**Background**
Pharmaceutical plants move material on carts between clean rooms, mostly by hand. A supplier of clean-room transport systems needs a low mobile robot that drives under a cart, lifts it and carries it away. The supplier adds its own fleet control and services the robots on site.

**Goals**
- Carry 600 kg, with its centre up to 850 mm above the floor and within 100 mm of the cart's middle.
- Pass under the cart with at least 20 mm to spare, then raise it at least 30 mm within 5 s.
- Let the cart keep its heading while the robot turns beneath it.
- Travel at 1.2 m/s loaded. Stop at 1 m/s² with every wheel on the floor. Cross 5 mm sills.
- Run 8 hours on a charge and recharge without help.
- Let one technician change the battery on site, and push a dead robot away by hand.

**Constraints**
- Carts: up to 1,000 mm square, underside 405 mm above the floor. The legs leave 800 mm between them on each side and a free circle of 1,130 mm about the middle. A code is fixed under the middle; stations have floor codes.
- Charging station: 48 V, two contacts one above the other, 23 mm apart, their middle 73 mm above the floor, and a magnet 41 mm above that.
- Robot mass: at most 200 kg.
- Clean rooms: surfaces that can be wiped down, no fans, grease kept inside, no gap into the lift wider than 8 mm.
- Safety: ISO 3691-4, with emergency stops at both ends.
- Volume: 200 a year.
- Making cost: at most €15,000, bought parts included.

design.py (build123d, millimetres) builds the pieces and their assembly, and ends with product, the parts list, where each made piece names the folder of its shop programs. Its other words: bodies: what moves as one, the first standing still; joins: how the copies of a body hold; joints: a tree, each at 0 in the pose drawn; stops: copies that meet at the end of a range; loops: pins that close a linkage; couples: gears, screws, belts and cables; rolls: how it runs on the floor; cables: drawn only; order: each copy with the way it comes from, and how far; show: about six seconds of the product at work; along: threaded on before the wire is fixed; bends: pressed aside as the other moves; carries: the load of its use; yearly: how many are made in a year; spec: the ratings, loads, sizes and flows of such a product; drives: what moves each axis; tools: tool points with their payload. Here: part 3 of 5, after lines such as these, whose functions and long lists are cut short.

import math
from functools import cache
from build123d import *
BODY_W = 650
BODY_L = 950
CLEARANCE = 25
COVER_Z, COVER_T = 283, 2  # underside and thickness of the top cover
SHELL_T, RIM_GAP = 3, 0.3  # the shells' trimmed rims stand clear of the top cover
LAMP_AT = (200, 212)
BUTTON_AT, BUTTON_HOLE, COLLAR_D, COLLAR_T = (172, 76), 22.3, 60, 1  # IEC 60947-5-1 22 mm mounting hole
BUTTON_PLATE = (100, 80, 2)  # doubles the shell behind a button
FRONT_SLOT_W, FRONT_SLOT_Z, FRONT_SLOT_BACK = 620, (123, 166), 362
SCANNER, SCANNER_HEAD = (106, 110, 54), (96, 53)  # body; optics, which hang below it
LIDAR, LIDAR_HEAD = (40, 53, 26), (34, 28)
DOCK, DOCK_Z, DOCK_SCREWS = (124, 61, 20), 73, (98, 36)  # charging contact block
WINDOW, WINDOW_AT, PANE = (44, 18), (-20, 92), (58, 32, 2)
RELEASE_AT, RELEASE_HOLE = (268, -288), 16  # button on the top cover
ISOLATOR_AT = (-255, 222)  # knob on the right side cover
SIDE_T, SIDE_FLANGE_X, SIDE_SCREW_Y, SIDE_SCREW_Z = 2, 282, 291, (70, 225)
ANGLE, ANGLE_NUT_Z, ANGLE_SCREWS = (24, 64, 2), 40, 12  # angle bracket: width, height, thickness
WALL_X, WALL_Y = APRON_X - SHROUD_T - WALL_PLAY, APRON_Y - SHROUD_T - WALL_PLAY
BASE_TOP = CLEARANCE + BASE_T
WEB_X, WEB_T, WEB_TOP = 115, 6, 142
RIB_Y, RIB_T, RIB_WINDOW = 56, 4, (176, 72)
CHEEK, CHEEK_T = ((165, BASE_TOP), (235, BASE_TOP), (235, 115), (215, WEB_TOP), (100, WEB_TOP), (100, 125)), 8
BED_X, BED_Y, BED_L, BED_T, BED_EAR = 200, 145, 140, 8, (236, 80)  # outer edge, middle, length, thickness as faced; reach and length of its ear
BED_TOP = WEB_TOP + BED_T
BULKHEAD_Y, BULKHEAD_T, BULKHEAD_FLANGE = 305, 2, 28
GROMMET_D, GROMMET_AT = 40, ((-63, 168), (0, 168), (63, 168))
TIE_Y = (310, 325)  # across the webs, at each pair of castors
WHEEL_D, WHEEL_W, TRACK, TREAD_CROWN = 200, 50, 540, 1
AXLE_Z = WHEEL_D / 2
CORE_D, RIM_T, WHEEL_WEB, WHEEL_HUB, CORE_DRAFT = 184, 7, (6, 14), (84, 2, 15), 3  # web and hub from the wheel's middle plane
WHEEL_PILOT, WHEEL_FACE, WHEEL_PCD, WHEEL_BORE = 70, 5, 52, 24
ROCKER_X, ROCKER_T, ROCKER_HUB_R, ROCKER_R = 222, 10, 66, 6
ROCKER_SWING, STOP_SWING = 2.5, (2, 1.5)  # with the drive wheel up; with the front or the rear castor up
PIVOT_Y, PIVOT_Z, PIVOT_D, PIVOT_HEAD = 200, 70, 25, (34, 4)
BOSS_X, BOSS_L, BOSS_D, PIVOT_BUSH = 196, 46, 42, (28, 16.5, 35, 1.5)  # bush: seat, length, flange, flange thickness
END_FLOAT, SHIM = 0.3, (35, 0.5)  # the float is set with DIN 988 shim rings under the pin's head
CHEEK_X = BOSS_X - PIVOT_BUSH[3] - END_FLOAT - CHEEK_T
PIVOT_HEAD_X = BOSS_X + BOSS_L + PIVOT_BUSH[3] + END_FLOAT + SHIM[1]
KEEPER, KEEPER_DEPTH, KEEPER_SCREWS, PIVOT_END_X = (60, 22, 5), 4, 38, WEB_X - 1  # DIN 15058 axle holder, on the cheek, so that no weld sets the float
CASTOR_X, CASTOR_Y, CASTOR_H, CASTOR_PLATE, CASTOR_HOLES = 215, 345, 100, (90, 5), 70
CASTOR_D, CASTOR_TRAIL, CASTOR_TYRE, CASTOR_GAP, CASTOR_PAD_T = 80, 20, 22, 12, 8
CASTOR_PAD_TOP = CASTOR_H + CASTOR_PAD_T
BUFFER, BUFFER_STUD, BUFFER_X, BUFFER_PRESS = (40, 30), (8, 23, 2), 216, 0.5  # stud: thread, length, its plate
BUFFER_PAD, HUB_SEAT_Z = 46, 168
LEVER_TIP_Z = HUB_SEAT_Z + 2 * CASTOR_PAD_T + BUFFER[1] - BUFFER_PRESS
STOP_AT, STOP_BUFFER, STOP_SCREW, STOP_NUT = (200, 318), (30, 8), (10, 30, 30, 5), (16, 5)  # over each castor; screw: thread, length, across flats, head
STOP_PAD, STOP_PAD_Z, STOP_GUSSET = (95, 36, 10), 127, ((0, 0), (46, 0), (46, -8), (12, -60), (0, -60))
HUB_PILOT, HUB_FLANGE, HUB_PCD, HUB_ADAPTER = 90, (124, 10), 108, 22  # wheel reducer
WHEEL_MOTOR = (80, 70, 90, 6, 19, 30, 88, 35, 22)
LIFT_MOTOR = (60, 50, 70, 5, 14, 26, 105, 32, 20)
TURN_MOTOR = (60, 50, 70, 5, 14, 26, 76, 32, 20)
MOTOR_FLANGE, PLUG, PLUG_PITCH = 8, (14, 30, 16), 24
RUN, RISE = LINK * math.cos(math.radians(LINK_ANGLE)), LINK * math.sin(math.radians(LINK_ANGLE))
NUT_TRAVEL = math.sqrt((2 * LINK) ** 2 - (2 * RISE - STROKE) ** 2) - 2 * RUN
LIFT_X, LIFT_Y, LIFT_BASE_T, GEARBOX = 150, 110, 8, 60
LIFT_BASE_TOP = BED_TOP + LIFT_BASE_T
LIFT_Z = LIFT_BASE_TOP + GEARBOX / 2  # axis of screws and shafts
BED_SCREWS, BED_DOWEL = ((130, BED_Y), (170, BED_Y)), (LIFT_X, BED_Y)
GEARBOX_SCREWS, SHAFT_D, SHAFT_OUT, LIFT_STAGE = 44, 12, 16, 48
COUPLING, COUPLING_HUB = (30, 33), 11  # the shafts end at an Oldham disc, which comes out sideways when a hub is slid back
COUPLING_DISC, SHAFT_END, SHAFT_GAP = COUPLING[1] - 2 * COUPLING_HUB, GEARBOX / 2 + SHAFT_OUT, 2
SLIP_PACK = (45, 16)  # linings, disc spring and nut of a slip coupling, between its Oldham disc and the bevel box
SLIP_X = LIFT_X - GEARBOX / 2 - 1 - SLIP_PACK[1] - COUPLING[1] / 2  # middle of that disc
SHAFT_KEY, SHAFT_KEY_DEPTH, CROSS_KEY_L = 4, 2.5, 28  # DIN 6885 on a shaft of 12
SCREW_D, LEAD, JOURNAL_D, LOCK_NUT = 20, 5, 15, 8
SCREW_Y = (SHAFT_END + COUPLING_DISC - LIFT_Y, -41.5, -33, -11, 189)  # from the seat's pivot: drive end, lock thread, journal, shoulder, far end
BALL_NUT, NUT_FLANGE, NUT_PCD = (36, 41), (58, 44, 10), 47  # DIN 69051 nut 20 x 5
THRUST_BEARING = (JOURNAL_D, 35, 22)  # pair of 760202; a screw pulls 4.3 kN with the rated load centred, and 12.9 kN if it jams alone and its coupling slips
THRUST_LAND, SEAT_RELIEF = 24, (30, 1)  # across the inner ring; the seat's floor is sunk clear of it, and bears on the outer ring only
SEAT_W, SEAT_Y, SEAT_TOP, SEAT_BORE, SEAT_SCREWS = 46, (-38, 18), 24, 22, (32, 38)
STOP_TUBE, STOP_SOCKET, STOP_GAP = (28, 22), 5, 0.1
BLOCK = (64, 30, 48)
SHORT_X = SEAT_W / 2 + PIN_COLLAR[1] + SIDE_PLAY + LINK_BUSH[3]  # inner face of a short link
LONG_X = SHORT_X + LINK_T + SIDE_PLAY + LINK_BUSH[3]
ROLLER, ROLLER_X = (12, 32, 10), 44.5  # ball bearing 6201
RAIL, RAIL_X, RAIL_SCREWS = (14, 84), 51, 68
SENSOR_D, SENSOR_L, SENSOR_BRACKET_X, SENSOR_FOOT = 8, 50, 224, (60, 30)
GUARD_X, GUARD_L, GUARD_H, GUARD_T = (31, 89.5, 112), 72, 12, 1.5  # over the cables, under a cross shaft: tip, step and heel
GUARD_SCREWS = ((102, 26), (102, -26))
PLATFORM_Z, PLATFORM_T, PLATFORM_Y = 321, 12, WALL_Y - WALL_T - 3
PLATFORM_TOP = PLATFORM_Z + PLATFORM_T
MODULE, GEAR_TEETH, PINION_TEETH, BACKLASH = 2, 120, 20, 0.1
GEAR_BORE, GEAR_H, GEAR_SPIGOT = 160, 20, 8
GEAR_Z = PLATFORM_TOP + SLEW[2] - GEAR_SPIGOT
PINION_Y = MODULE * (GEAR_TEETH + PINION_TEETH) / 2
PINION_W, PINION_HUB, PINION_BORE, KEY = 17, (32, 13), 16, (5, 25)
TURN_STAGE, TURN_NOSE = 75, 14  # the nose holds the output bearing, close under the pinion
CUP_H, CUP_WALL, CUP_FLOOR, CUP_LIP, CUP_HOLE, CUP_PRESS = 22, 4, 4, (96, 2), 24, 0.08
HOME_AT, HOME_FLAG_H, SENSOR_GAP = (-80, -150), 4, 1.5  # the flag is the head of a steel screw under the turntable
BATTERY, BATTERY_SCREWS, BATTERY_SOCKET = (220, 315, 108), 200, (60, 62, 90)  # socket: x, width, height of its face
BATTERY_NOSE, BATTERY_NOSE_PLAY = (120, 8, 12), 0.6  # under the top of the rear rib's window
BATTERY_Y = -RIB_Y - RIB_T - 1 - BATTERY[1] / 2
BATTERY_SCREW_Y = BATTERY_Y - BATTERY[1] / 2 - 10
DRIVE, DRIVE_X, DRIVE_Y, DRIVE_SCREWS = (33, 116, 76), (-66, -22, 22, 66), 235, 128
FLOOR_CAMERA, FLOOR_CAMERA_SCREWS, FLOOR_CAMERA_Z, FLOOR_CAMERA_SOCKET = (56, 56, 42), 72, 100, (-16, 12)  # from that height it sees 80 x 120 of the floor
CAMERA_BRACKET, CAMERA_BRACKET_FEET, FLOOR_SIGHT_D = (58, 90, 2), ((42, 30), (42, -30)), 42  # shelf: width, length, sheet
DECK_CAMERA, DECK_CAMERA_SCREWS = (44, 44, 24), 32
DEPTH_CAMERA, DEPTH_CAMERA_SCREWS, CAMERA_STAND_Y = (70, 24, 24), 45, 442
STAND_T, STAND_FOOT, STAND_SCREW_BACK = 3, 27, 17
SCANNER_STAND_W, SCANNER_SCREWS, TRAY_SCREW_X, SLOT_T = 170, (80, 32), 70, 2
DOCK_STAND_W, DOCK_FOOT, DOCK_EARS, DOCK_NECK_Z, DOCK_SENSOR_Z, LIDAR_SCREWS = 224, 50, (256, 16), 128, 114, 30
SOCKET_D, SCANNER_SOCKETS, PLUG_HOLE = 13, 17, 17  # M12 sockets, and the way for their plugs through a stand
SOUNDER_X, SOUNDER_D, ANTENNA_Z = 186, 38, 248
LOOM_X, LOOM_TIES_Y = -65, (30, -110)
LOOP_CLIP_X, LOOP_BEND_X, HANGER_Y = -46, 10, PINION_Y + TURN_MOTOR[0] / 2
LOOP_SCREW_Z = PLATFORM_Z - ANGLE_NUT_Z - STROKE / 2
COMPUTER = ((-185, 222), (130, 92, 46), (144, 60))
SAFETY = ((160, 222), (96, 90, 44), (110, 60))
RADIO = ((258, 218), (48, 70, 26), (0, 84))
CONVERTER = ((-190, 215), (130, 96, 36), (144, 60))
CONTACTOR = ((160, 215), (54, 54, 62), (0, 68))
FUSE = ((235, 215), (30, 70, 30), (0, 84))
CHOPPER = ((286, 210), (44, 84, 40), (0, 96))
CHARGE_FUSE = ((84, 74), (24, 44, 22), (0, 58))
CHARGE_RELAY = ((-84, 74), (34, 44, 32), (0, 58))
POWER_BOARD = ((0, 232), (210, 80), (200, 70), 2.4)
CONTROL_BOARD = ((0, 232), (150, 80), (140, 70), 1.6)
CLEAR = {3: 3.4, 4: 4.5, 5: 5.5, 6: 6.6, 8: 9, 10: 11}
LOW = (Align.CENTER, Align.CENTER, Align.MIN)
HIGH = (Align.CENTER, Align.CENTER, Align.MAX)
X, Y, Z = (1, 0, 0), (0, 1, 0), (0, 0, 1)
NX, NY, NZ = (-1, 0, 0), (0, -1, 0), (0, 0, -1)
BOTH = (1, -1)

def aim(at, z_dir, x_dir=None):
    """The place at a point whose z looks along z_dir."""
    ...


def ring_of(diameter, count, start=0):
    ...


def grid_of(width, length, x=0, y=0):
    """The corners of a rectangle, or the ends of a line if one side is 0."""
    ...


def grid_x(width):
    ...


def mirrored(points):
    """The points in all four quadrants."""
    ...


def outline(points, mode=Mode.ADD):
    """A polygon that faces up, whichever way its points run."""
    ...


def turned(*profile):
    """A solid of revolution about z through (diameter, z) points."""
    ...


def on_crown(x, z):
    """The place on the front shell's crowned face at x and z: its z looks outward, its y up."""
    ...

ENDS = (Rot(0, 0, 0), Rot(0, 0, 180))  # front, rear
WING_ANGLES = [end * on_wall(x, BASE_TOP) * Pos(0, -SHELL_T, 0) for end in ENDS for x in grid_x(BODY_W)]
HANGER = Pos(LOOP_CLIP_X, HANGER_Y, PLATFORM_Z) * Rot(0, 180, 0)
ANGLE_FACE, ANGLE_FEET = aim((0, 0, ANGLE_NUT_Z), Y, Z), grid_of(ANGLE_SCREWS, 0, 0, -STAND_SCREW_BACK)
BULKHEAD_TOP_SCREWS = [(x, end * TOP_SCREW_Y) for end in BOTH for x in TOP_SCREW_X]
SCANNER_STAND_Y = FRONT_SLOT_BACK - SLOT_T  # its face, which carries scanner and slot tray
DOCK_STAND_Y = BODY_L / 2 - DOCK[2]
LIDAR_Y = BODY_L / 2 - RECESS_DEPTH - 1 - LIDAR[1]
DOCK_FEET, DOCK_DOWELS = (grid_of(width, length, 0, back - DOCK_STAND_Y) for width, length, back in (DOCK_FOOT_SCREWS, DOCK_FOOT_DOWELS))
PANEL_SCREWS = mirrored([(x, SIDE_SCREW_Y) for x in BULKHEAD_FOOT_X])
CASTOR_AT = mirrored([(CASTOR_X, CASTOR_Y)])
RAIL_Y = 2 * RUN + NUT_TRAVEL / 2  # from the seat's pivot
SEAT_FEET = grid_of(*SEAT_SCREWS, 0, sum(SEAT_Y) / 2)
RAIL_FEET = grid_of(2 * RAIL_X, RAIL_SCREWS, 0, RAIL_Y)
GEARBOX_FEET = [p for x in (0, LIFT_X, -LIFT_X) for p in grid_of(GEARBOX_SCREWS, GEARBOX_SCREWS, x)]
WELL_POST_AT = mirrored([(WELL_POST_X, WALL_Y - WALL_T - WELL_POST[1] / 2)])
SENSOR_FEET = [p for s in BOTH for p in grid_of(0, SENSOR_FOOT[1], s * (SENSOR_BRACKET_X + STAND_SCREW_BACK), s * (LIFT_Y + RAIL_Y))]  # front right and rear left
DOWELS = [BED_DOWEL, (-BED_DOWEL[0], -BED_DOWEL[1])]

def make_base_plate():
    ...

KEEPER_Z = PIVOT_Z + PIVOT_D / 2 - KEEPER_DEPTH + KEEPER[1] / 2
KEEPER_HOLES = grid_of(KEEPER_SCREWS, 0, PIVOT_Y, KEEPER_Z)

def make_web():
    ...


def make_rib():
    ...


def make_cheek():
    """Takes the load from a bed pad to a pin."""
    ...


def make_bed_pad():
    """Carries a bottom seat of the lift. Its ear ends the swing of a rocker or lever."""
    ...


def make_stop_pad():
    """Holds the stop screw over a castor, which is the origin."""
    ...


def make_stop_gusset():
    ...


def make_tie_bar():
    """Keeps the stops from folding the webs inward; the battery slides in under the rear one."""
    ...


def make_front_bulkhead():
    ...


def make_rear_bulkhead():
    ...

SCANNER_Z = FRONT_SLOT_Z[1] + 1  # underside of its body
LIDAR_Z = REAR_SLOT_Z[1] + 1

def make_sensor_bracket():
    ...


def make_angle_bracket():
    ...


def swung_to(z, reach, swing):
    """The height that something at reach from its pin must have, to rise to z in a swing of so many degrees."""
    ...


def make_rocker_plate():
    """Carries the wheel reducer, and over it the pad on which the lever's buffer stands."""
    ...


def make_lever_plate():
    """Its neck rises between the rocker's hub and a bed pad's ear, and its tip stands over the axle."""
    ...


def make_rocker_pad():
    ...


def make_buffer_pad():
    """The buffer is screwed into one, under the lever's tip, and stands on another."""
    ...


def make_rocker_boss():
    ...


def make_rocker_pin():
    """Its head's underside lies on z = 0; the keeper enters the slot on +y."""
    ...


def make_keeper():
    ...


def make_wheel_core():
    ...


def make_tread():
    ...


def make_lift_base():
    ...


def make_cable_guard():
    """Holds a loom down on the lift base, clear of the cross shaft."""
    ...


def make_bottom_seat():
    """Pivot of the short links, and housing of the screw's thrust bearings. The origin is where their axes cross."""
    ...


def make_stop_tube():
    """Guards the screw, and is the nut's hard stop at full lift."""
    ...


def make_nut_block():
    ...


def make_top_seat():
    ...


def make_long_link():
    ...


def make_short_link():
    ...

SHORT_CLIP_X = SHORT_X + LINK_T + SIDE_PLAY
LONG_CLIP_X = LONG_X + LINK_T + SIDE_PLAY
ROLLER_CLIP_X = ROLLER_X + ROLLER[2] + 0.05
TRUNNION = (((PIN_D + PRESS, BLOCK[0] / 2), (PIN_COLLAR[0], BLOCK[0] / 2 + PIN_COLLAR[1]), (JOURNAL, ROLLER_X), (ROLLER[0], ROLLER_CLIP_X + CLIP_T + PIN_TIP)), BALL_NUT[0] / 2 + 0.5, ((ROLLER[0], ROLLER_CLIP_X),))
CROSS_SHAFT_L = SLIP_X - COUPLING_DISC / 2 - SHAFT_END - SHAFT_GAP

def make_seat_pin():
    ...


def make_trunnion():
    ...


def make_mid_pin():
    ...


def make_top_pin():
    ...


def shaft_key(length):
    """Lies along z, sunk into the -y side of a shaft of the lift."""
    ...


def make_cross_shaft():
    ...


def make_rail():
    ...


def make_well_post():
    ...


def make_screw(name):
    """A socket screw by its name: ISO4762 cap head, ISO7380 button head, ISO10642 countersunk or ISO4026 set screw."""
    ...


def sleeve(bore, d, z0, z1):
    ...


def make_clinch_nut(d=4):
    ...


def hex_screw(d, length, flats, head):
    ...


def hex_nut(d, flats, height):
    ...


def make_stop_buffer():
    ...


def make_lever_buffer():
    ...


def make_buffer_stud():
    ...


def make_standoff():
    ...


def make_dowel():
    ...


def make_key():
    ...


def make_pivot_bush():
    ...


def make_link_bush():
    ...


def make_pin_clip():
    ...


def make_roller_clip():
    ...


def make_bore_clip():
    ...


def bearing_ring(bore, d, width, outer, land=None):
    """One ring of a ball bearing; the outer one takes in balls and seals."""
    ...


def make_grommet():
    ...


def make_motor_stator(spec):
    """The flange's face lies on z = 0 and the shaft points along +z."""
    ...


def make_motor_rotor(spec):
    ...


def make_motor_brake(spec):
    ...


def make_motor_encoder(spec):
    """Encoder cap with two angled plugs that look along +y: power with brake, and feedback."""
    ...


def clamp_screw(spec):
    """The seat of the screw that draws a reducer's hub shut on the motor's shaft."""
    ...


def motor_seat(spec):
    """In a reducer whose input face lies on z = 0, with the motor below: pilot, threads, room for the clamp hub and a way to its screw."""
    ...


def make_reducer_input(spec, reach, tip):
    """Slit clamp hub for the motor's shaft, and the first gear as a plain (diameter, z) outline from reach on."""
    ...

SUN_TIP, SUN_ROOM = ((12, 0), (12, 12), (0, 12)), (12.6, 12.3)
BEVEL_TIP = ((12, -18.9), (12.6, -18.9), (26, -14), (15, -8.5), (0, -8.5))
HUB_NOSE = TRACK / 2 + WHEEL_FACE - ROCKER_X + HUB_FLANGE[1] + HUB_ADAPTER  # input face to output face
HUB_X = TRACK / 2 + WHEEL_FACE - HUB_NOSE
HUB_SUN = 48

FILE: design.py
def make_wheel_reducer_housing():
    flange, t = HUB_FLANGE
    with BuildPart() as housing:
        Box(WHEEL_MOTOR[0], WHEEL_MOTOR[0], HUB_ADAPTER, align=LOW)
        fillet(housing.edges().filter_by(Axis.Z), 5)
        add(turned((0, HUB_ADAPTER), (flange, HUB_ADAPTER), (flange, HUB_ADAPTER + t), (HUB_PILOT, HUB_ADAPTER + t), (HUB_PILOT, HUB_NOSE - 9), (HUB_PILOT - 2, HUB_NOSE - 8), (0, HUB_NOSE - 8)))
        motor_seat(WHEEL_MOTOR)
        add(turned((0, 0), (12.1, 0), (12.1, HUB_SUN + 0.9), (78.1, HUB_SUN + 0.9), (78.1, HUB_NOSE - 15.9), (WHEEL_PILOT + 0.1, HUB_NOSE - 15.9), (WHEEL_PILOT + 0.1, HUB_NOSE), (0, HUB_NOSE)), mode=Mode.SUBTRACT)
        with Locations(*[(x, y, HUB_ADAPTER) for x, y in ring_of(HUB_PCD, 6, 30)]):
            Cylinder(8 / 2, t, align=LOW, mode=Mode.SUBTRACT)
    return housing.part


def make_wheel_reducer_output():
    with BuildPart() as carrier:
        add(turned((0, HUB_SUN + SUN_ROOM[1]), (SUN_ROOM[0], HUB_SUN + SUN_ROOM[1]), (SUN_ROOM[0], HUB_SUN + 1), (78, HUB_SUN + 1), (78, HUB_NOSE - 16), (WHEEL_PILOT, HUB_NOSE - 16), (WHEEL_PILOT, HUB_NOSE - 0.5), (WHEEL_PILOT - 1, HUB_NOSE), (0, HUB_NOSE)))
        with Locations(*[(x, y, HUB_NOSE) for x, y in ring_of(WHEEL_PCD, 6)]):
            Hole(8 / 2, 14)
    return carrier.part


TURN_SUN = 45
TURN_SHAFT_TOP = GEAR_Z + PINION_W - PLATFORM_Z + TURN_STAGE
KEY_Z = GEAR_Z + (PINION_W - PINION_HUB[1]) / 2


def make_turn_reducer_housing():
    frame, pilot, pcd = TURN_MOTOR[:3]
    with BuildPart() as housing:
        for z, height in ((0, 22), (TURN_STAGE - 14, 14)):
            with BuildSketch(Plane.XY.offset(z)):
                RectangleRounded(frame + 2, frame + 2, 5)
            extrude(amount=height)
        Cylinder(frame / 2, TURN_STAGE, align=LOW)
        Cylinder(pilot / 2, TURN_STAGE + TURN_NOSE, align=LOW)
        motor_seat(TURN_MOTOR)
        add(turned((0, 0), (12.1, 0), (12.1, TURN_SUN + 0.9), (40.1, TURN_SUN + 0.9), (40.1, TURN_STAGE - 9.9), (20.1, TURN_STAGE - 9.9), (20.1, TURN_STAGE + TURN_NOSE), (0, TURN_STAGE + TURN_NOSE)), mode=Mode.SUBTRACT)
        with Locations(*[(x, y, TURN_STAGE) for x, y in ring_of(pcd, 4, 45)]):
            Hole(5 / 2, 13)
    return housing.part


def make_turn_reducer_output():
    shoulder = TURN_SHAFT_TOP - PINION_W - PINION_HUB[1]
    with BuildPart() as shaft:
        add(turned((0, TURN_SUN + SUN_ROOM[1]), (SUN_ROOM[0], TURN_SUN + SUN_ROOM[1]), (SUN_ROOM[0], TURN_SUN + 1), (40, TURN_SUN + 1), (40, TURN_STAGE - 10), (20, TURN_STAGE - 10), (20, shoulder), (PINION_BORE, shoulder), (PINION_BORE, TURN_SHAFT_TOP - 0.5), (PINION_BORE - 1, TURN_SHAFT_TOP), (0, TURN_SHAFT_TOP)))
        with Locations((PINION_BORE / 2 - 3, 0, KEY_Z - PLATFORM_Z + TURN_STAGE)):
            add(make_key(), mode=Mode.SUBTRACT)
    return shaft.part


def gear_cube():
    """Right-angle gear case about the crossing of its shafts, with four threads in its underside."""
    with BuildPart() as case:
        Box(GEARBOX, GEARBOX, GEARBOX)
        chamfer(case.edges(), 2)
        with Locations(*[aim((x, y, -GEARBOX / 2), NZ) for x, y in grid_of(GEARBOX_SCREWS, GEARBOX_SCREWS)]):
            Hole(6 / 2, 12)
        Sphere(20, mode=Mode.SUBTRACT)
    return case.part


def keyed(shaft, *ends):
    """A gearbox's shaft with the key that is sold in each of its ends."""
    with BuildPart() as part:
        add(shaft)
        with Locations(*[(0, 0, end * (GEARBOX + SHAFT_OUT) / 2) for end in ends]):
            add(shaft_key(SHAFT_OUT - 3))
    return part.part


def make_through_shaft():
    """Output of a right-angle box, along z, with its bevel wheel as a plain cone."""
    end = SHAFT_END
    return keyed(turned((0, -end), (SHAFT_D, -end), (SHAFT_D, -18.9), (12.6, -18.9), (SHAFT_D, -13), (SHAFT_D, 8), (16, 8), (28, 14), (12.6, 18.9), (SHAFT_D, 18.9), (SHAFT_D, end), (0, end)), *BOTH)


def make_bevel_housing():
    """Outputs along y, input on -x."""
    with BuildPart() as case:
        add(gear_cube())
        Cylinder(SHAFT_D / 2 + 0.05, GEARBOX, rotation=(90, 0, 0), mode=Mode.SUBTRACT)
        with Locations(aim((0, 0, 0), NX)):
            Cylinder(SHAFT_D / 2 + 0.05, GEARBOX, align=LOW, mode=Mode.SUBTRACT)
    return case.part


def make_bevel_input():
    return keyed(turned((0, 8.5), (15, 8.5), (26, 14), (12.6, 18.9), (SHAFT_D, 18.9), (SHAFT_D, SHAFT_END), (0, SHAFT_END)), 1)


LIFT_MOTOR_Y = -GEARBOX / 2 - LIFT_STAGE


def make_lift_reducer_housing():
    """The input face lies on z = 0, the outputs run along x and the feet look along +y."""
    with BuildPart() as housing:
        with BuildSketch():
            RectangleRounded(GEARBOX, GEARBOX - 1, 5)
        extrude(amount=22)
        Cylinder(GEARBOX / 2 - 2, LIFT_STAGE, align=LOW)
        with Locations(Pos(0, 0, -LIFT_MOTOR_Y) * Rot(90, 0, 0)):
            add(gear_cube())
        motor_seat(LIFT_MOTOR)
        Cylinder(6.05, -LIFT_MOTOR_Y, align=LOW, mode=Mode.SUBTRACT)
        with Locations((0, 0, -LIFT_MOTOR_Y)):
            Cylinder(SHAFT_D / 2 + 0.05, GEARBOX, rotation=(0, 90, 0), mode=Mode.SUBTRACT)
    return housing.part


def coupling(oldham=True, keyless=False, pack=0):
    """Two slit clamp hubs with keyways; the one toward +z may have none, or follow a friction pack. An Oldham disc and that pack are drawn fast to both."""
    (d, length), disc = COUPLING, COUPLING_DISC
    with BuildPart() as part:
        with Locations((0, 0, -length / 2)):
            Cylinder(d / 2, length + pack, align=LOW)
        chamfer(part.edges().filter_by(GeomType.CIRCLE), 0.8)
        if pack:
            with Locations((0, 0, disc / 2)):
                Cylinder(SLIP_PACK[0] / 2, pack, align=LOW)
            for z in (pack / 4, pack / 2):
                add(sleeve(SLIP_PACK[0] - 2, SLIP_PACK[0] + 1, disc / 2 + z, disc / 2 + z + 2), mode=Mode.SUBTRACT)  # edges of the linings
        Hole(SHAFT_D / 2)
        with Locations((0, 0, -length / 2)):
            Box(SHAFT_KEY + 0.05, SHAFT_D / 2 + 1.8, length / 2 if keyless else length + pack, align=(Align.CENTER, Align.MAX, Align.MIN), mode=Mode.SUBTRACT)
        if oldham:
            Cylinder(SHAFT_D / 2 + 2.5, disc, mode=Mode.SUBTRACT)
            add(sleeve(d - 1, d + 1, -disc / 2, disc / 2), mode=Mode.SUBTRACT)
        with Locations(*[(0, 0, z + pack / 2) for z in grid_x(length + pack - COUPLING_HUB)]):
            Box(1.2, d, COUPLING_HUB if oldham else length, align=(Align.CENTER, Align.MIN, Align.CENTER), mode=Mode.SUBTRACT)
            with Locations(aim((4, 10, 0), X)):
                Cylinder(3.8, d, align=LOW, mode=Mode.SUBTRACT)
                Cylinder(3.5, 3, align=LOW)
                Cylinder(2, 10, align=HIGH)
    return part.part


def make_rigid_coupling():
    return coupling(oldham=False)


def make_coupling():
    """Its keyless hub is clamped on the screw last, with all four top seats resting on their bottom seats: that levels the corners."""
    return coupling(keyless=True)


def make_slip_coupling():
    return coupling(pack=SLIP_PACK[1])


def make_ball_screw():
    end, thread, journal, shoulder, far = SCREW_Y
    return turned((0, end), (SHAFT_D - 1, end), (SHAFT_D, end + 0.5), (SHAFT_D, thread), (JOURNAL_D, thread), (JOURNAL_D, shoulder), (SCREW_D, shoulder), (SCREW_D, far - 1), (SCREW_D - 2, far), (0, far))


def make_ball_nut():
    """Its flange seats on z = 0, and its body runs toward -z."""
    (body, length), (flange, flats, t) = BALL_NUT, NUT_FLANGE
    with BuildPart() as nut:
        add(turned((SCREW_D + 0.4, -length), (body - 1.6, -length), (body, 0.8 - length), (body, 0), (flange, 0), (flange, t), (SCREW_D + 0.4, t)))
        Box(flange, flats, 3 * length, mode=Mode.INTERSECT)
        with Locations(*ring_of(NUT_PCD, 4, 45), *grid_of(NUT_PCD, 0)):
            Hole(CLEAR[6] / 2)
    return nut.part


def make_lock_nut():
    with BuildPart() as nut:
        add(turned((JOURNAL_D, 0), (20, 0), (20, -3), (26, -3), (26, -LOCK_NUT), (JOURNAL_D, -LOCK_NUT)))
        Box(23, 30, 30, mode=Mode.INTERSECT)
    return nut.part


RACE_Z = CASTOR_H - CASTOR_PLATE[1] - 4  # the castor's swivel race


def make_castor_plate():
    """Twin-wheel swivel castor. Its origin lies on the floor under the swivel, and the wheels trail toward -y."""
    side, t = CASTOR_PLATE
    with BuildPart() as plate:
        with BuildSketch(Plane.XY.offset(CASTOR_H)):
            RectangleRounded(side, side, 8)
            with GridLocations(CASTOR_HOLES, CASTOR_HOLES, 2, 2):
                Circle(CLEAR[8] / 2, mode=Mode.SUBTRACT)
        extrude(amount=-t)
        add(turned(*[(d, RACE_Z + z) for d, z in ((0, 4), (66, 4), (66, 0), (20, 0), (20, -3.5), (30, -3.5), (30, -6), (0, -6))]))  # upper race and kingpin
    return plate.part


def make_castor_fork():
    axle = (-CASTOR_TRAIL, CASTOR_D / 2)
    with BuildPart() as fork:
        add(turned(*[(d, RACE_Z + z) for d, z in ((0, -9), (62, -9), (68, -6), (68, -0.1), (20.1, -0.1), (20.1, -3.4), (30.2, -3.4), (30.2, -6.1), (0, -6.1))]))
        with BuildSketch(Plane.YZ):
            outline([(24, RACE_Z - 9), (-28, RACE_Z - 9), (axle[0] - 13, axle[1]), (axle[0] + 11, axle[1] - 7)])
            with Locations(axle):
                Circle(13)
                Circle(6.05, mode=Mode.SUBTRACT)
        extrude(amount=CASTOR_GAP / 2 - 0.1, both=True)
    return fork.part


def make_castor_wheels():
    inner, outer = CASTOR_GAP / 2, CASTOR_GAP / 2 + CASTOR_TYRE
    half = [(12, inner), (CASTOR_D - 4, inner), (CASTOR_D, inner + 2), (CASTOR_D, outer - 2), (CASTOR_D - 4, outer), (CASTOR_D - 20, outer), (CASTOR_D - 22, outer - 2), (0, outer - 2)]
    return turned(*[(d, -z) for d, z in half[::-1]], *half)


# ================================================================ bought: electrics
def cased(size, ears, screw=4, fins=0, sockets=()):
    """A closed unit on z = 0 with mounting ears; sockets are (x, y, width, length) on its top."""
    width, length, height = size
    with BuildPart() as unit:
        with BuildSketch():
            RectangleRounded(width, length, 3)
        extrude(amount=height)
        with BuildSketch():
            across = ears[0] > width
            RectangleRounded(ears[0] + 10 if across else min(width, 24), ears[1] + 12 if across else ears[1] + 10, 2)
            with Locations(*grid_of(*ears)):
                Circle(CLEAR[screw] / 2, mode=Mode.SUBTRACT)
        extrude(amount=2)
        if fins:
            with Locations((0, length / 4, height)), GridLocations((width - 12) / (fins - 1), 0, fins, 1):
                Box(4, length / 2, 6, align=HIGH, mode=Mode.SUBTRACT)
        for x, y, wide, long in sockets:
            with Locations((x, y, height)):
                Box(wide, long, 4, align=LOW)
    return unit.part


def round_socket():
    """A keyed socket, sunk in at each active location."""
    Hole(SOCKET_D / 2, 6)
    Cylinder(SOCKET_D / 2 - 2, 6, align=HIGH)
    Box(1.5, SOCKET_D / 2 - 1, 6, align=(Align.CENTER, Align.MIN, Align.MAX))


def make_servo_drive():
    return cased(DRIVE, (0, DRIVE_SCREWS), sockets=[(0, y, 22, 14) for y in (-44, -22, 22, 44)])


def make_computer():
    return cased(*COMPUTER[1:], fins=12, sockets=[(15 * k - 53, -30, 12, 14) for k in range(8)])


def make_safety_controller():
    return cased(*SAFETY[1:], sockets=[(0, y, 80, 10) for y in (-34, 0, 34)])


def make_radio():
    return cased(*RADIO[1:], sockets=[(0, -20, 16, 14), (-12, 22, 8, 8), (12, 22, 8, 8)])


def make_converter():
    return cased(*CONVERTER[1:], fins=12, sockets=[(0, -36, 70, 12)])


def make_contactor():
    (d, _, height), ears = CONTACTOR[1:]
    with BuildPart() as unit:
        add(cased((d / 2, d / 2, 4), ears))
        Cylinder(d / 2, height - 10, align=LOW)
        with Locations(*grid_of(d / 2, 0)):
            Cylinder(4, height, align=LOW)  # main terminals
    return unit.part


def make_fuse_holder():
    return cased(*FUSE[1:], sockets=[(0, y, 12, 12) for y in (-25, 25)])


def make_charge_fuse():
    return cased(*CHARGE_FUSE[1:], sockets=[(0, y, 12, 12) for y in (-13, 13)])


def make_charge_relay():
    return cased(*CHARGE_RELAY[1:], sockets=[(0, -13, 12, 10), (0, 13, 12, 10), (0, 0, 28, 8)])  # main terminals; plug for coil, auxiliary contact and dock sensor


def make_brake_chopper():
    return cased(*CHOPPER[1:], fins=5, sockets=[(0, -28, 22, 12)])


def make_battery():
    width, length, height = BATTERY
    with BuildPart() as pack:
        Box(*BATTERY, align=LOW)
        fillet(pack.edges().filter_by(Axis.Y), 4)
        with BuildSketch():
            with Locations((0, -length / 2)):
                RectangleRounded(BATTERY_SCREWS + 16, 36, 4)
            with Locations(*grid_of(BATTERY_SCREWS, 0, 0, BATTERY_SCREW_Y - BATTERY_Y)):
                Circle(CLEAR[5] / 2, mode=Mode.SUBTRACT)
        extrude(amount=3)
        with BuildSketch(Plane.XY.offset(height - 30)):  # handle
            with Locations((-20, -length / 2)):
                RectangleRounded(90, 44, 10)
                RectangleRounded(74, 30, 4, mode=Mode.SUBTRACT)
        extrude(amount=8)
        with Locations((0, length / 2, (WEB_TOP - BASE_TOP + RIB_WINDOW[1]) / 2 - BATTERY_NOSE_PLAY)):
            Box(*BATTERY_NOSE, align=(Align.CENTER, Align.MIN, Align.MAX))  # holds the front end down
        with Locations((BATTERY_SOCKET[0], -length / 2, BATTERY_SOCKET[2])):
            Box(BATTERY_SOCKET[1], 36, 20, align=HIGH)  # keyed socket for load, charge and data
    return pack.part


def make_floor_camera():
    with BuildPart() as camera:
        add(cased(FLOOR_CAMERA, (0, FLOOR_CAMERA_SCREWS)))
        with Locations(aim((FLOOR_CAMERA_SOCKET[0], FLOOR_CAMERA[1] / 2, FLOOR_CAMERA_SOCKET[1]), Y)):
            round_socket()
        Hole(FLOOR_SIGHT_D / 2 - 1, 8)
        with Locations((0, 0, 2)):
            Cylinder(8, 7, align=LOW)
    return camera.part


def make_deck_camera():
    """Stands on z = 0 and looks up, with its ring light round the lens."""
    width, _, height = DECK_CAMERA
    with BuildPart() as camera:
        Box(*DECK_CAMERA, align=LOW)
        fillet(camera.edges().filter_by(Axis.Z), 4)
        Cylinder(10, height + 8, align=LOW)
        add(sleeve(26, width - 2, height, height + 6))
        with Locations(aim((0, 0, 0), NZ)):
            round_socket()
            with GridLocations(DECK_CAMERA_SCREWS, 0, 2, 1):
                Hole(3 / 2, 7)
    return camera.part


def make_depth_camera():
    width, height, depth = DEPTH_CAMERA
    with BuildPart() as camera:
        with BuildSketch():
            RectangleRounded(width, height, 8)
        extrude(amount=depth)
        with GridLocations(DEPTH_CAMERA_SCREWS, 0, 2, 1):
            Hole(3 / 2, 7)
        with Locations((0, 0, depth)), GridLocations(14, 0, 3, 1):
            Hole(4, 1)
        with Locations(aim((0, 0, 0), NZ)):
            round_socket()
    return camera.part


def scanner_body(size, holes, screw, sockets):
    """Mounted upside down: its back lies on y = 0 and its underside on z = 0."""
    with BuildPart() as body:
        Box(*size, align=(Align.CENTER, Align.MIN, Align.MIN))
        fillet(body.edges().filter_by(Axis.Y), 2)
        with Locations(*[aim((x, 0, z), NY) for x, z in grid_of(*holes, 0, size[2] / 2)]):
            Hole(screw / 2, 10)
        with Locations(*[aim((x, 0, z), NY) for x, z in grid_of(sockets, 0, 0, size[2] / 2)]):
            round_socket()
    return body.part


def make_scanner_body():
    return scanner_body(SCANNER, SCANNER_SCREWS, 5, SCANNER_SOCKETS)


def make_lidar_body():
    return scanner_body(LIDAR, (LIDAR_SCREWS, 0), 3, 0)


def make_optics(d, height):
    return turned((0, 0), (d, 0), (d, -4), (0.86 * d, 4 - height), (0.8 * d, -height), (0, -height))


def make_antenna():
    with BuildPart() as antenna:
        with BuildSketch():
            RectangleRounded(70, 20, 3)
        extrude(amount=4)
    return antenna.part


def make_sounder():
    return turned((22, 0), (SOUNDER_D, 0), (SOUNDER_D, 4), (24, 12), (24, 18), (0, 18), (0, 5))


def make_sensor():
    return turned((0, 0), (SENSOR_D, 0), (SENSOR_D, -SENSOR_L), (0, -SENSOR_L))


def make_collar():
    return sleeve(BUTTON_HOLE, COLLAR_D, 0, COLLAR_T)


def make_button_body(d=22, bezel=(29.5, 11)):
    """Panel switch: its bezel seats on z = 0, and its threaded barrel goes through the panel."""
    wide, high = bezel
    return turned((0, -13), (d, -13), (d, 0), (wide, 0), (wide, high - 1), (wide - 2, high), (0.82 * d + 0.3, high), (0.82 * d + 0.3, high - 6), (0, high - 6))


def make_stop_head():
    with BuildPart() as head:
        add(turned((0, 10), (18, 10), (18, 16), (40, 16), (40, 30), (0, 30)))
        fillet(head.edges().group_by(Axis.Z)[-1], 8)
    return head.part


def make_button_cap(d=22, high=11):
    return turned((0, high - 6), (0.82 * d, high - 6), (0.82 * d, high), (0.6 * d, high + 1), (0, high + 1))


def make_button_nut(d=22):
    with BuildPart() as nut:
        Cylinder(d / 2 + 3.5, 5, align=HIGH)
        with PolarLocations(d / 2 + 3.5, 8):
            Hole(1.4)
        Hole(d / 2)
    return nut.part


def make_button_contacts():
    with BuildPart() as block:
        with Locations((0, 0, -13)):
            Box(29.5, 29.5, 6, align=HIGH)
            with GridLocations(10, 0, 2, 1):
                Box(9.7, 38, 32, align=HIGH)
    return block.part


def make_isolator_knob():
    with BuildPart() as knob:
        add(make_button_cap(22, 6))
        with Locations((0, 0, 6.2)):
            Box(7, 28, 5, align=LOW)
    return knob.part


# ================================================================ places
def beside(s, x, t):
    """A plate drawn in y and z, with its inner face x from the middle, on the right (s = 1) or the left."""
    return Pos(x if s > 0 else -x - t, 0, 0) * Location(Plane.YZ)


def outward(s, x, y, z):
    return aim((s * x, y, z), (s, 0, 0), (0, 0, -s))


def inward(s, x, y, z):
    return aim((s * x, y, z), (-s, 0, 0))


def flipped(s, e, z, t):
    """A flat plate drawn for the front right quadrant, laid in the quadrant s, e."""
    return Pos(0, 0, z) * Rot(0, 0, 90 - 90 * s) if s == e else Pos(0, 0, z + t) * (Rot(180, 0, 0) if s > 0 else Rot(0, 180, 0))


def on_bulkhead(e, at):
    return aim((at[0], e * (BULKHEAD_Y + BULKHEAD_T), at[1]), (0, e, 0), (-e, 0, 0))


def at_each(place, points, z, turn=Rot(0, 0, 0)):
    return [place * Pos(x, y, z) * turn for x, y in points]


FLIP = Rot(180, 0, 0)
ORIGIN = Pos(0, 0, 0)
FRONT, REAR = ENDS
QUADRANTS = ((1, 1), (-1, 1), (1, -1), (-1, -1))
LINKAGES = [Pos(s * LIFT_X, e * LIFT_Y, LIFT_Z) * Rot(0, 0, 90 - 90 * e) for s, e in QUADRANTS]
AT_SEAT, AT_MID, AT_NUT, AT_TOP = (0, 0), (RUN, RISE), (2 * RUN, 0), (0, 2 * RISE)  # the pins of a linkage, in its y and z
NUT_FACE = aim((0, 2 * RUN + BLOCK[1] / 2, 0), Y)

HUBS = [outward(s, HUB_X, 0, AXLE_Z) for s in BOTH]
WHEELS = [outward(s, TRACK / 2, 0, AXLE_Z) for s in BOTH]
CASTORS = [Pos(x, y, 0) for x, y in CASTOR_AT]
PIVOTS = [(s, e * PIVOT_Y, PIVOT_Z) for s, e in QUADRANTS]
# Each stop's buffer meets the pad over its castor at the end of the swing. Turned down, the rear ones raise the drive wheels off the floor, so that a dead robot rolls on its castors.
STOP_FACE_Z = {e: swung_to(CASTOR_PAD_TOP, STOP_AT[1] + STOP_BUFFER[0] / 2 - 1 - PIVOT_Y, -swing) for e, swing in zip(BOTH, STOP_SWING)}
ROCKER_STOPS = [Pos(s * STOP_AT[0], e * STOP_AT[1], STOP_FACE_Z[e] + STOP_BUFFER[1] + STOP_SCREW[3]) * FLIP for s, e in QUADRANTS]
BUFFERS = [Pos(s * BUFFER_X, 0, LEVER_TIP_Z - CASTOR_PAD_T) * FLIP for s in BOTH]
LIFT_DRIVE = aim((0, LIFT_MOTOR_Y, LIFT_Z), Y)
LIFT_MOTOR_AT = LIFT_DRIVE * Rot(0, 0, -90)
TURN_DRIVE = Pos(0, PINION_Y, PLATFORM_Z - TURN_STAGE) * Rot(0, 0, 90)
CLAMP_SCREWS = [*[hub * clamp_screw(WHEEL_MOTOR) for hub in HUBS], LIFT_DRIVE * clamp_screw(LIFT_MOTOR), TURN_DRIVE * clamp_screw(TURN_MOTOR)]
PINION = Pos(0, PINION_Y, GEAR_Z) * Rot(0, 0, 180 / PINION_TEETH)
CROSS_SHAFTS = [aim((s * (SHAFT_END + SHAFT_GAP + CROSS_SHAFT_L / 2), 0, LIFT_Z), X) for s in BOTH]
DISC_AT = SHAFT_END + COUPLING_DISC / 2  # from the middle of a bevel box
TIE_MOUNTS = [Pos(LOOM_X, y, PLATFORM_Z) * FLIP for y in LOOM_TIES_Y]
ANGLES = [*WING_ANGLES, HANGER]
CLIP_SEATS = [HANGER * ANGLE_FACE * Rot(0, 0, 180), aim((LOOP_CLIP_X, BULKHEAD_Y, LOOP_SCREW_Z), NY, Z)]
CHARGE_UNITS = [aim((x, STAND_T - DOCK_STAND_Y, z), Y) for (x, z), *_ in (CHARGE_FUSE, CHARGE_RELAY)]
WALLS = [end * aim((0, WALL_Y, 0), NY) for end in ENDS]
SENSOR_BRACKET = Pos(SENSOR_BRACKET_X, LIFT_Y + RAIL_Y, LIFT_BASE_TOP) * Rot(0, 0, 90)
SENSOR_TIP_X = LIFT_X + TRUNNION[0][-1][1] + SENSOR_GAP
SENSOR_Y = [LIFT_Y + RAIL_Y + y for y in grid_x(round(NUT_TRAVEL))]
LAMPS = [end * on_crown(s * LAMP_AT[0], LAMP_AT[1]) for end in ENDS for s in BOTH]
BUTTONS = [end * on_crown(s * BUTTON_AT[0], BUTTON_AT[1]) for end in ENDS for s in BOTH]
STOPS, START = [BUTTONS[0], *BUTTONS[2:]], BUTTONS[1]
NUT_SEAT = Pos(0, 0, -SHELL_T - BUTTON_PLATE[2] - 0.1)  # on the hollow side of the button plate
ISOLATOR = aim((BODY_W / 2, *ISOLATOR_AT), X)
RELEASE = Pos(*RELEASE_AT, COVER_Z + COVER_T)
DOCK_FACE = aim((0, -BODY_L / 2, DOCK_Z), NY)
SCANNER_AT = Pos(0, SCANNER_STAND_Y, SCANNER_Z)
LIDAR_AT = REAR * Pos(0, LIDAR_Y, LIDAR_Z)
DECK_CAMERA_Z = PLATFORM_Z - CUP_LIP[1] + CUP_FLOOR
CAMERA_AT = aim((WINDOW_AT[0], CAMERA_STAND_Y, WINDOW_AT[1]), Y)
UNITS = {"Computer": (1, COMPUTER), "Safety controller": (1, SAFETY), "Radio": (1, RADIO), "Converter": (-1, CONVERTER), "Contactor": (-1, CONTACTOR), "Fuse": (-1, FUSE), "Brake chopper": (-1, CHOPPER)}
BOARDS = ((1, CONTROL_BOARD), (-1, POWER_BOARD))
SIDE_SCREWS = [(s, e * SIDE_SCREW_Y, z) for e in BOTH for s in BOTH for z in SIDE_SCREW_Z]
SLOT_MIDDLE = sum(FRONT_SLOT_Z) / 2
# Every screw in the running gear, the lift and the deck, and each buffer and the home flag, goes in with medium thread locker.
SCREWS = {
    "Reducer screw": "ISO4762 M8x20", "Wheel screw": "ISO4762 M8x20", "Wheel motor screw": "ISO4762 M6x20", "Castor screw": "ISO4762 M8x14", "Keeper screw": "ISO4762 M6x12",
    "Lift base screw": "ISO4762 M6x16", "Sunk screw": "ISO10642 M6x16", "Nut screw": "ISO4762 M6x20", "Servo screw": "ISO4762 M5x16", "Top seat screw": "ISO4762 M8x25",
    "Bearing screw": "ISO4762 M8x25", "Gear screw": "ISO4762 M8x25", "Turn drive screw": "ISO4762 M5x20", "Set screw": "ISO4026 M4x6", "Deck screw": "ISO4762 M10x20",
    "Shroud screw": "ISO7380 M4x8", "Top screw": "ISO7380 M4x8", "Side screw": "ISO7380 M4x8", "Shell screw": "ISO7380 M5x8", "Stand screw": "ISO4762 M5x8",
    "Case screw": "ISO4762 M4x6", "Bracket screw": "ISO4762 M4x8", "Tray screw": "ISO7380 M4x8", "Scanner screw": "ISO4762 M5x10", "Camera screw": "ISO4762 M3x8",
    "Dock screw": "ISO4762 M5x20", "Bar screw": "ISO4762 M5x20", "Board screw": "ISO7380 M3x6", "Clamp screw": "ISO4762 M4x12", "Panel screw": "ISO7380 M4x6",
    "Clip screw": "ISO7380 M5x8", "Wall screw": "ISO7380 M4x12",
}


def placed(piece, places):
    return [place * piece for place in places]


def screws(name, places):
    return placed(make_screw(SCREWS[name]), places)


def in_linkages(places):
    return [linkage * place for linkage in LINKAGES for place in places]


if __name__ == "__main__":
    assembly = Compound(children=[
        # chassis
        Pos(0, 0, CLEARANCE) * make_base_plate(),  # Base plate-1
        *placed(make_web(), [beside(s, WEB_X, WEB_T) for s in BOTH]),  # Web
        *placed(make_rib(), [aim((0, e * RIB_Y, (BASE_TOP + WEB_TOP) / 2), (0, e, 0)) for e in BOTH]),  # Rib
        *placed(make_cheek(), [ENDS[e < 0] * beside(s * e, CHEEK_X, CHEEK_T) for s, e in QUADRANTS]),  # Cheek
        *placed(make_bed_pad(), [Pos(0, e * BED_Y, WEB_TOP) * side for e in BOTH for side in ENDS]),  # Bed pad
        *placed(make_stop_pad(), [Pos(s * STOP_AT[0], e * STOP_AT[1], STOP_PAD_Z) * ENDS[s < 0] for s, e in QUADRANTS]),  # Stop pad
        *placed(make_stop_gusset(), [aim((s * (WEB_X + WEB_T), s * WEB_T / 2 + e * STOP_AT[1], STOP_PAD_Z), (0, -s, 0), (s, 0, 0)) for s, e in QUADRANTS]),  # Stop gusset
        *placed(make_tie_bar(), [Pos(0, e * sum(TIE_Y) / 2, WEB_TOP) for e in BOTH]),  # Tie bar
        Pos(0, BULKHEAD_Y, 0) * make_front_bulkhead(),  # Front bulkhead-1
        REAR * Pos(0, BULKHEAD_Y, 0) * make_rear_bulkhead(),  # Rear bulkhead-1
        *placed(make_angle_bracket(), ANGLES),  # Angle bracket
        *placed(make_clinch_nut(5), [seat * Pos(0, 0, -t) * FLIP for seat, t in (*[(angle * ANGLE_FACE, ANGLE[2]) for angle in ANGLES], (CLIP_SEATS[1], BULKHEAD_T))]),  # Bracket nut
        *screws("Panel screw", at_each(ORIGIN, PANEL_SCREWS, BASE_TOP + BULKHEAD_T) + [p for angle in ANGLES for p in at_each(angle, ANGLE_FEET, ANGLE[2])]),  # Panel screw
        *placed(make_clinch_nut(), at_each(ORIGIN, BULKHEAD_TOP_SCREWS, COVER_Z - BULKHEAD_T, FLIP)),  # Top nut
        *placed(make_clinch_nut(), [inward(s, BODY_W / 2 - SIDE_T - BULKHEAD_T, y, z) for s, y, z in SIDE_SCREWS]),  # Side nut
        *placed(make_clinch_nut(), [p for e, (at, _, ears) in UNITS.values() for p in at_each(on_bulkhead(e, at), grid_of(*ears), -BULKHEAD_T, FLIP)]
                + at_each(ORIGIN, grid_of(0, FLOOR_CAMERA_SCREWS), FLOOR_CAMERA_Z - CAMERA_BRACKET[2], FLIP)),  # Case nut
        *placed(make_standoff(), [p for e, b in BOARDS for p in at_each(on_bulkhead(e, b[0]), grid_of(*b[2]), -BULKHEAD_T)]),  # Standoff
        *placed(make_grommet(), [on_bulkhead(e, at) * FLIP for e in BOTH for at in GROMMET_AT]),  # Grommet
        *placed(hex_screw(*STOP_SCREW), ROCKER_STOPS),  # Rocker stop
        *placed(make_stop_buffer(), ROCKER_STOPS),  # Stop buffer
        *placed(hex_nut(STOP_SCREW[0], *STOP_NUT), at_each(ORIGIN, mirrored([STOP_AT]), STOP_PAD_Z + STOP_PAD[2])),  # Rocker stop nut
        # rockers, levers, wheel drives and castors
        *placed(make_rocker_plate(), [REAR * beside(-s, ROCKER_X, ROCKER_T) for s in BOTH]),  # Rocker plate
        *placed(make_lever_plate(), [beside(s, ROCKER_X, ROCKER_T) for s in BOTH]),  # Lever plate
        *placed(make_rocker_boss(), [outward(s, BOSS_X, y, z) for s, y, z in PIVOTS]),  # Rocker boss
        *placed(make_rocker_pad(), [castor * Pos(0, 0, CASTOR_H) for castor in CASTORS]),  # Rocker pad
        *placed(make_buffer_pad(), [Pos(s * BUFFER_X, 0, z) for z in (LEVER_TIP_Z - CASTOR_PAD_T, HUB_SEAT_Z) for s in BOTH]),  # Buffer pad
        *placed(make_buffer_stud(), BUFFERS),  # Buffer stud
        *placed(make_lever_buffer(), BUFFERS),  # Lever buffer
        *placed(make_pivot_bush(), [p for s, y, z in PIVOTS for p in (inward(s, BOSS_X, y, z), outward(s, BOSS_X + BOSS_L, y, z))]),  # Pivot bush
        *placed(make_rocker_pin(), [aim((s * PIVOT_HEAD_X, y, z), (s, 0, 0), (0, s, 0)) for s, y, z in PIVOTS]),  # Rocker pin
        *placed(sleeve(PIVOT_D, SHIM[0], 0, SHIM[1]), [inward(s, PIVOT_HEAD_X, y, z) for s, y, z in PIVOTS]),  # Shim ring
        *placed(make_keeper(), [inward(s, CHEEK_X, y, KEEPER_Z) for s, y, _ in PIVOTS]),  # Keeper
        *screws("Keeper screw", [inward(s, CHEEK_X - KEEPER[2], e * y, z) for s, e in QUADRANTS for y, z in KEEPER_HOLES]),  # Keeper screw
        *placed(make_wheel_reducer_housing(), HUBS),  # Wheel reducer
        *placed(make_reducer_input(WHEEL_MOTOR, HUB_SUN, SUN_TIP), HUBS),  # Wheel reducer input
        *placed(make_wheel_reducer_output(), HUBS),  # Wheel reducer output
        *placed(make_motor_stator(WHEEL_MOTOR), HUBS),  # Wheel motor
        *placed(make_motor_rotor(WHEEL_MOTOR), HUBS),  # Wheel rotor
        *placed(make_motor_brake(WHEEL_MOTOR), HUBS),  # Wheel brake
        *placed(make_motor_encoder(WHEEL_MOTOR), HUBS),  # Wheel encoder
        *screws("Wheel motor screw", [p for hub in HUBS for p in at_each(hub, ring_of(WHEEL_MOTOR[2], 4, 45), -MOTOR_FLANGE, FLIP)]),  # Wheel motor screw
        *screws("Reducer screw", [p for hub in HUBS for p in at_each(hub, ring_of(HUB_PCD, 6, 30), ROCKER_X + ROCKER_T - HUB_X)]),  # Reducer screw
        *placed(make_wheel_core(), WHEELS),  # Wheel core
        *placed(make_tread(), WHEELS),  # Tread
        *screws("Wheel screw", [p for wheel in WHEELS for p in at_each(wheel, ring_of(WHEEL_PCD, 6), WHEEL_HUB[2])]),  # Wheel screw
        *placed(make_castor_plate(), CASTORS),  # Castor plate
        *placed(make_castor_fork(), CASTORS),  # Castor fork
        *placed(make_castor_wheels(), [castor * aim((0, -CASTOR_TRAIL, CASTOR_D / 2), X) for castor in CASTORS]),  # Castor wheels
        *screws("Castor screw", [p for castor in CASTORS for p in at_each(castor, grid_of(CASTOR_HOLES, CASTOR_HOLES), CASTOR_H - CASTOR_PLATE[1], FLIP)]),  # Castor screw
        # lift gearing
        Pos(0, 0, BED_TOP) * make_lift_base(),  # Lift base-1
        *placed(make_dowel(), at_each(ORIGIN, DOWELS, WEB_TOP) + at_each(ORIGIN, DOCK_DOWELS, CLEARANCE)),  # Dowel
        *screws("Lift base screw", at_each(ORIGIN, mirrored(BED_SCREWS), LIFT_BASE_TOP)),  # Lift base screw
        *screws("Sunk screw", at_each(ORIGIN, GEARBOX_FEET, BED_TOP, FLIP) + [p for feet in (RAIL_FEET, SEAT_FEET) for p in in_linkages(at_each(ORIGIN, feet, BED_TOP - LIFT_Z, FLIP))]
                + at_each(ORIGIN, WELL_POST_AT, BED_TOP, FLIP)),  # Sunk screw
        LIFT_DRIVE * make_lift_reducer_housing(),  # Lift reducer-1
        LIFT_DRIVE * make_reducer_input(LIFT_MOTOR, -LIFT_MOTOR_Y, BEVEL_TIP),  # Lift reducer input-1
        aim((0, 0, LIFT_Z), X) * make_through_shaft(),  # Lift reducer output-1
        LIFT_MOTOR_AT * make_motor_stator(LIFT_MOTOR),  # Lift motor-1
        LIFT_MOTOR_AT * make_motor_rotor(LIFT_MOTOR),  # Lift rotor-1
        LIFT_MOTOR_AT * make_motor_brake(LIFT_MOTOR),  # Lift brake-1
        LIFT_MOTOR_AT * make_motor_encoder(LIFT_MOTOR),  # Lift encoder-1
        *screws("Servo screw", [p for motor in (LIFT_MOTOR_AT, TURN_DRIVE) for p in at_each(motor, ring_of(LIFT_MOTOR[2], 4, 45), -MOTOR_FLANGE, FLIP)]),  # Servo screw
        *placed(make_cross_shaft(), CROSS_SHAFTS),  # Cross shaft
        *placed(shaft_key(CROSS_KEY_L), CROSS_SHAFTS),  # Cross key
        *placed(make_rigid_coupling(), [aim((s * (SHAFT_END + SHAFT_GAP / 2), 0, LIFT_Z), X) for s in BOTH]),  # Rigid coupling
        *placed(make_slip_coupling(), [end * aim((SLIP_X, 0, LIFT_Z), X) for end in ENDS]),  # Slip coupling
        *placed(make_coupling(), in_linkages([aim((0, DISC_AT - LIFT_Y, 0), Y)])),  # Coupling
        *placed(make_bevel_housing(), [end * Pos(LIFT_X, 0, LIFT_Z) for end in ENDS]),  # Bevel box
        *placed(make_bevel_input(), [aim((s * LIFT_X, 0, LIFT_Z), (-s, 0, 0), (0, -s, 0)) for s in BOTH]),  # Bevel input
        *placed(make_through_shaft(), [end * aim((LIFT_X, 0, LIFT_Z), Y) for end in ENDS]),  # Bevel output
        # the four linkages
        *placed(make_bottom_seat(), LINKAGES),  # Bottom seat
        *placed(make_seat_pin(), in_linkages([outward(s, 0, *AT_SEAT) for s in BOTH])),  # Seat pin
        *placed(bearing_ring(*THRUST_BEARING, False, THRUST_LAND), in_linkages([aim((0, SCREW_Y[2], 0), Y)])),  # Thrust bearing inner
        *placed(bearing_ring(*THRUST_BEARING, True, THRUST_LAND), in_linkages([aim((0, SCREW_Y[2], 0), Y)])),  # Thrust bearing outer
        *placed(make_bore_clip(), in_linkages([aim((0, SCREW_Y[2], 0), NY)])),  # Bore clip
        *placed(make_lock_nut(), in_linkages([aim((0, SCREW_Y[2], 0), Y)])),  # Lock nut
        *placed(make_stop_tube(), in_linkages([aim((0, SEAT_Y[1] - STOP_SOCKET, 0), Y)])),  # Stop tube
        *placed(make_ball_screw(), [linkage * aim((0, 0, 0), Y) for linkage in LINKAGES[:2]]),  # Front screw
        *placed(make_ball_screw(), [linkage * aim((0, 0, 0), Y) for linkage in LINKAGES[2:]]),  # Rear screw
        *placed(make_ball_nut(), [linkage * NUT_FACE for linkage in LINKAGES[:2]]),  # Front ball nut
        *placed(make_ball_nut(), [linkage * NUT_FACE for linkage in LINKAGES[2:]]),  # Rear ball nut
        *placed(make_nut_block(), in_linkages([Pos(0, *AT_NUT)])),  # Nut block
        *screws("Nut screw", in_linkages(at_each(NUT_FACE, ring_of(NUT_PCD, 4, 45), NUT_FLANGE[2]))),  # Nut screw
        *placed(make_trunnion(), in_linkages([outward(s, 0, *AT_NUT) for s in BOTH])),  # Trunnion
        *placed(bearing_ring(*ROLLER, False), in_linkages([outward(s, ROLLER_X, *AT_NUT) for s in BOTH])),  # Roller inner
        *placed(bearing_ring(*ROLLER, True), in_linkages([outward(s, ROLLER_X, *AT_NUT) for s in BOTH])),  # Roller outer
        *placed(make_roller_clip(), in_linkages([outward(s, ROLLER_CLIP_X, *AT_NUT) for s in BOTH])),  # Roller clip
        *placed(make_rail(), in_linkages([Pos(s * RAIL_X, RAIL_Y, -GEARBOX / 2) for s in BOTH])),  # Rail
        *placed(make_short_link(), in_linkages([aim((s * SHORT_X, RUN / 2, RISE / 2), (s, 0, 0), (0, RUN, RISE)) for s in BOTH])),  # Short link
        *placed(make_long_link(), in_linkages([aim((s * LONG_X, *AT_MID), (s, 0, 0), (0, -RUN, RISE)) for s in BOTH])),  # Long link
        *placed(make_link_bush(), in_linkages([inward(s, SHORT_X, *at) for s in BOTH for at in (AT_SEAT, AT_MID)])
                + in_linkages([inward(s, LONG_X, *at) for s in BOTH for at in (AT_NUT, AT_MID, AT_TOP)])),  # Link bush
        *placed(make_mid_pin(), in_linkages([outward(1, 0, *AT_MID)])),  # Mid pin
        *placed(make_top_pin(), in_linkages([outward(1, 0, *AT_TOP)])),  # Top pin
        *placed(make_pin_clip(), in_linkages([outward(s, x, *at) for x, at in ((SHORT_CLIP_X, AT_SEAT), (LONG_CLIP_X, AT_MID), (LONG_CLIP_X, AT_TOP)) for s in BOTH])),  # Pin clip
        *placed(make_top_seat(), in_linkages([Pos(0, *AT_TOP)])),  # Top seat
        *placed(make_sensor_bracket(), [end * SENSOR_BRACKET for end in ENDS]),  # Sensor bracket
        *placed(make_cable_guard(), [end * Pos(0, 0, LIFT_BASE_TOP) for end in ENDS]),  # Cable guard
        *screws("Bracket screw", at_each(ORIGIN, SENSOR_FEET, LIFT_BASE_TOP + STAND_T) + at_each(ORIGIN, mirrored(GUARD_SCREWS), LIFT_BASE_TOP + GUARD_T)),  # Bracket screw
        *placed(make_sensor(), [*[end * aim((SENSOR_TIP_X, y, LIFT_Z), NX) for end in ENDS for y in SENSOR_Y], Pos(*HOME_AT, GEAR_Z + GEAR_H - HOME_FLAG_H - SENSOR_GAP)]),  # Sensor
        *placed(hex_nut(SENSOR_D, 13, 4), [*[end * aim((SENSOR_BRACKET_X, y, LIFT_Z), NX) for end in ENDS for y in SENSOR_Y], Pos(*HOME_AT, PLATFORM_TOP),
                                           aim((0, -DOCK_STAND_Y, DOCK_SENSOR_Z), NY)]),  # Sensor nut
        *placed(make_well_post(), [Pos(x, y, LIFT_BASE_TOP) * ENDS[y < 0] for x, y in WELL_POST_AT]),  # Well post
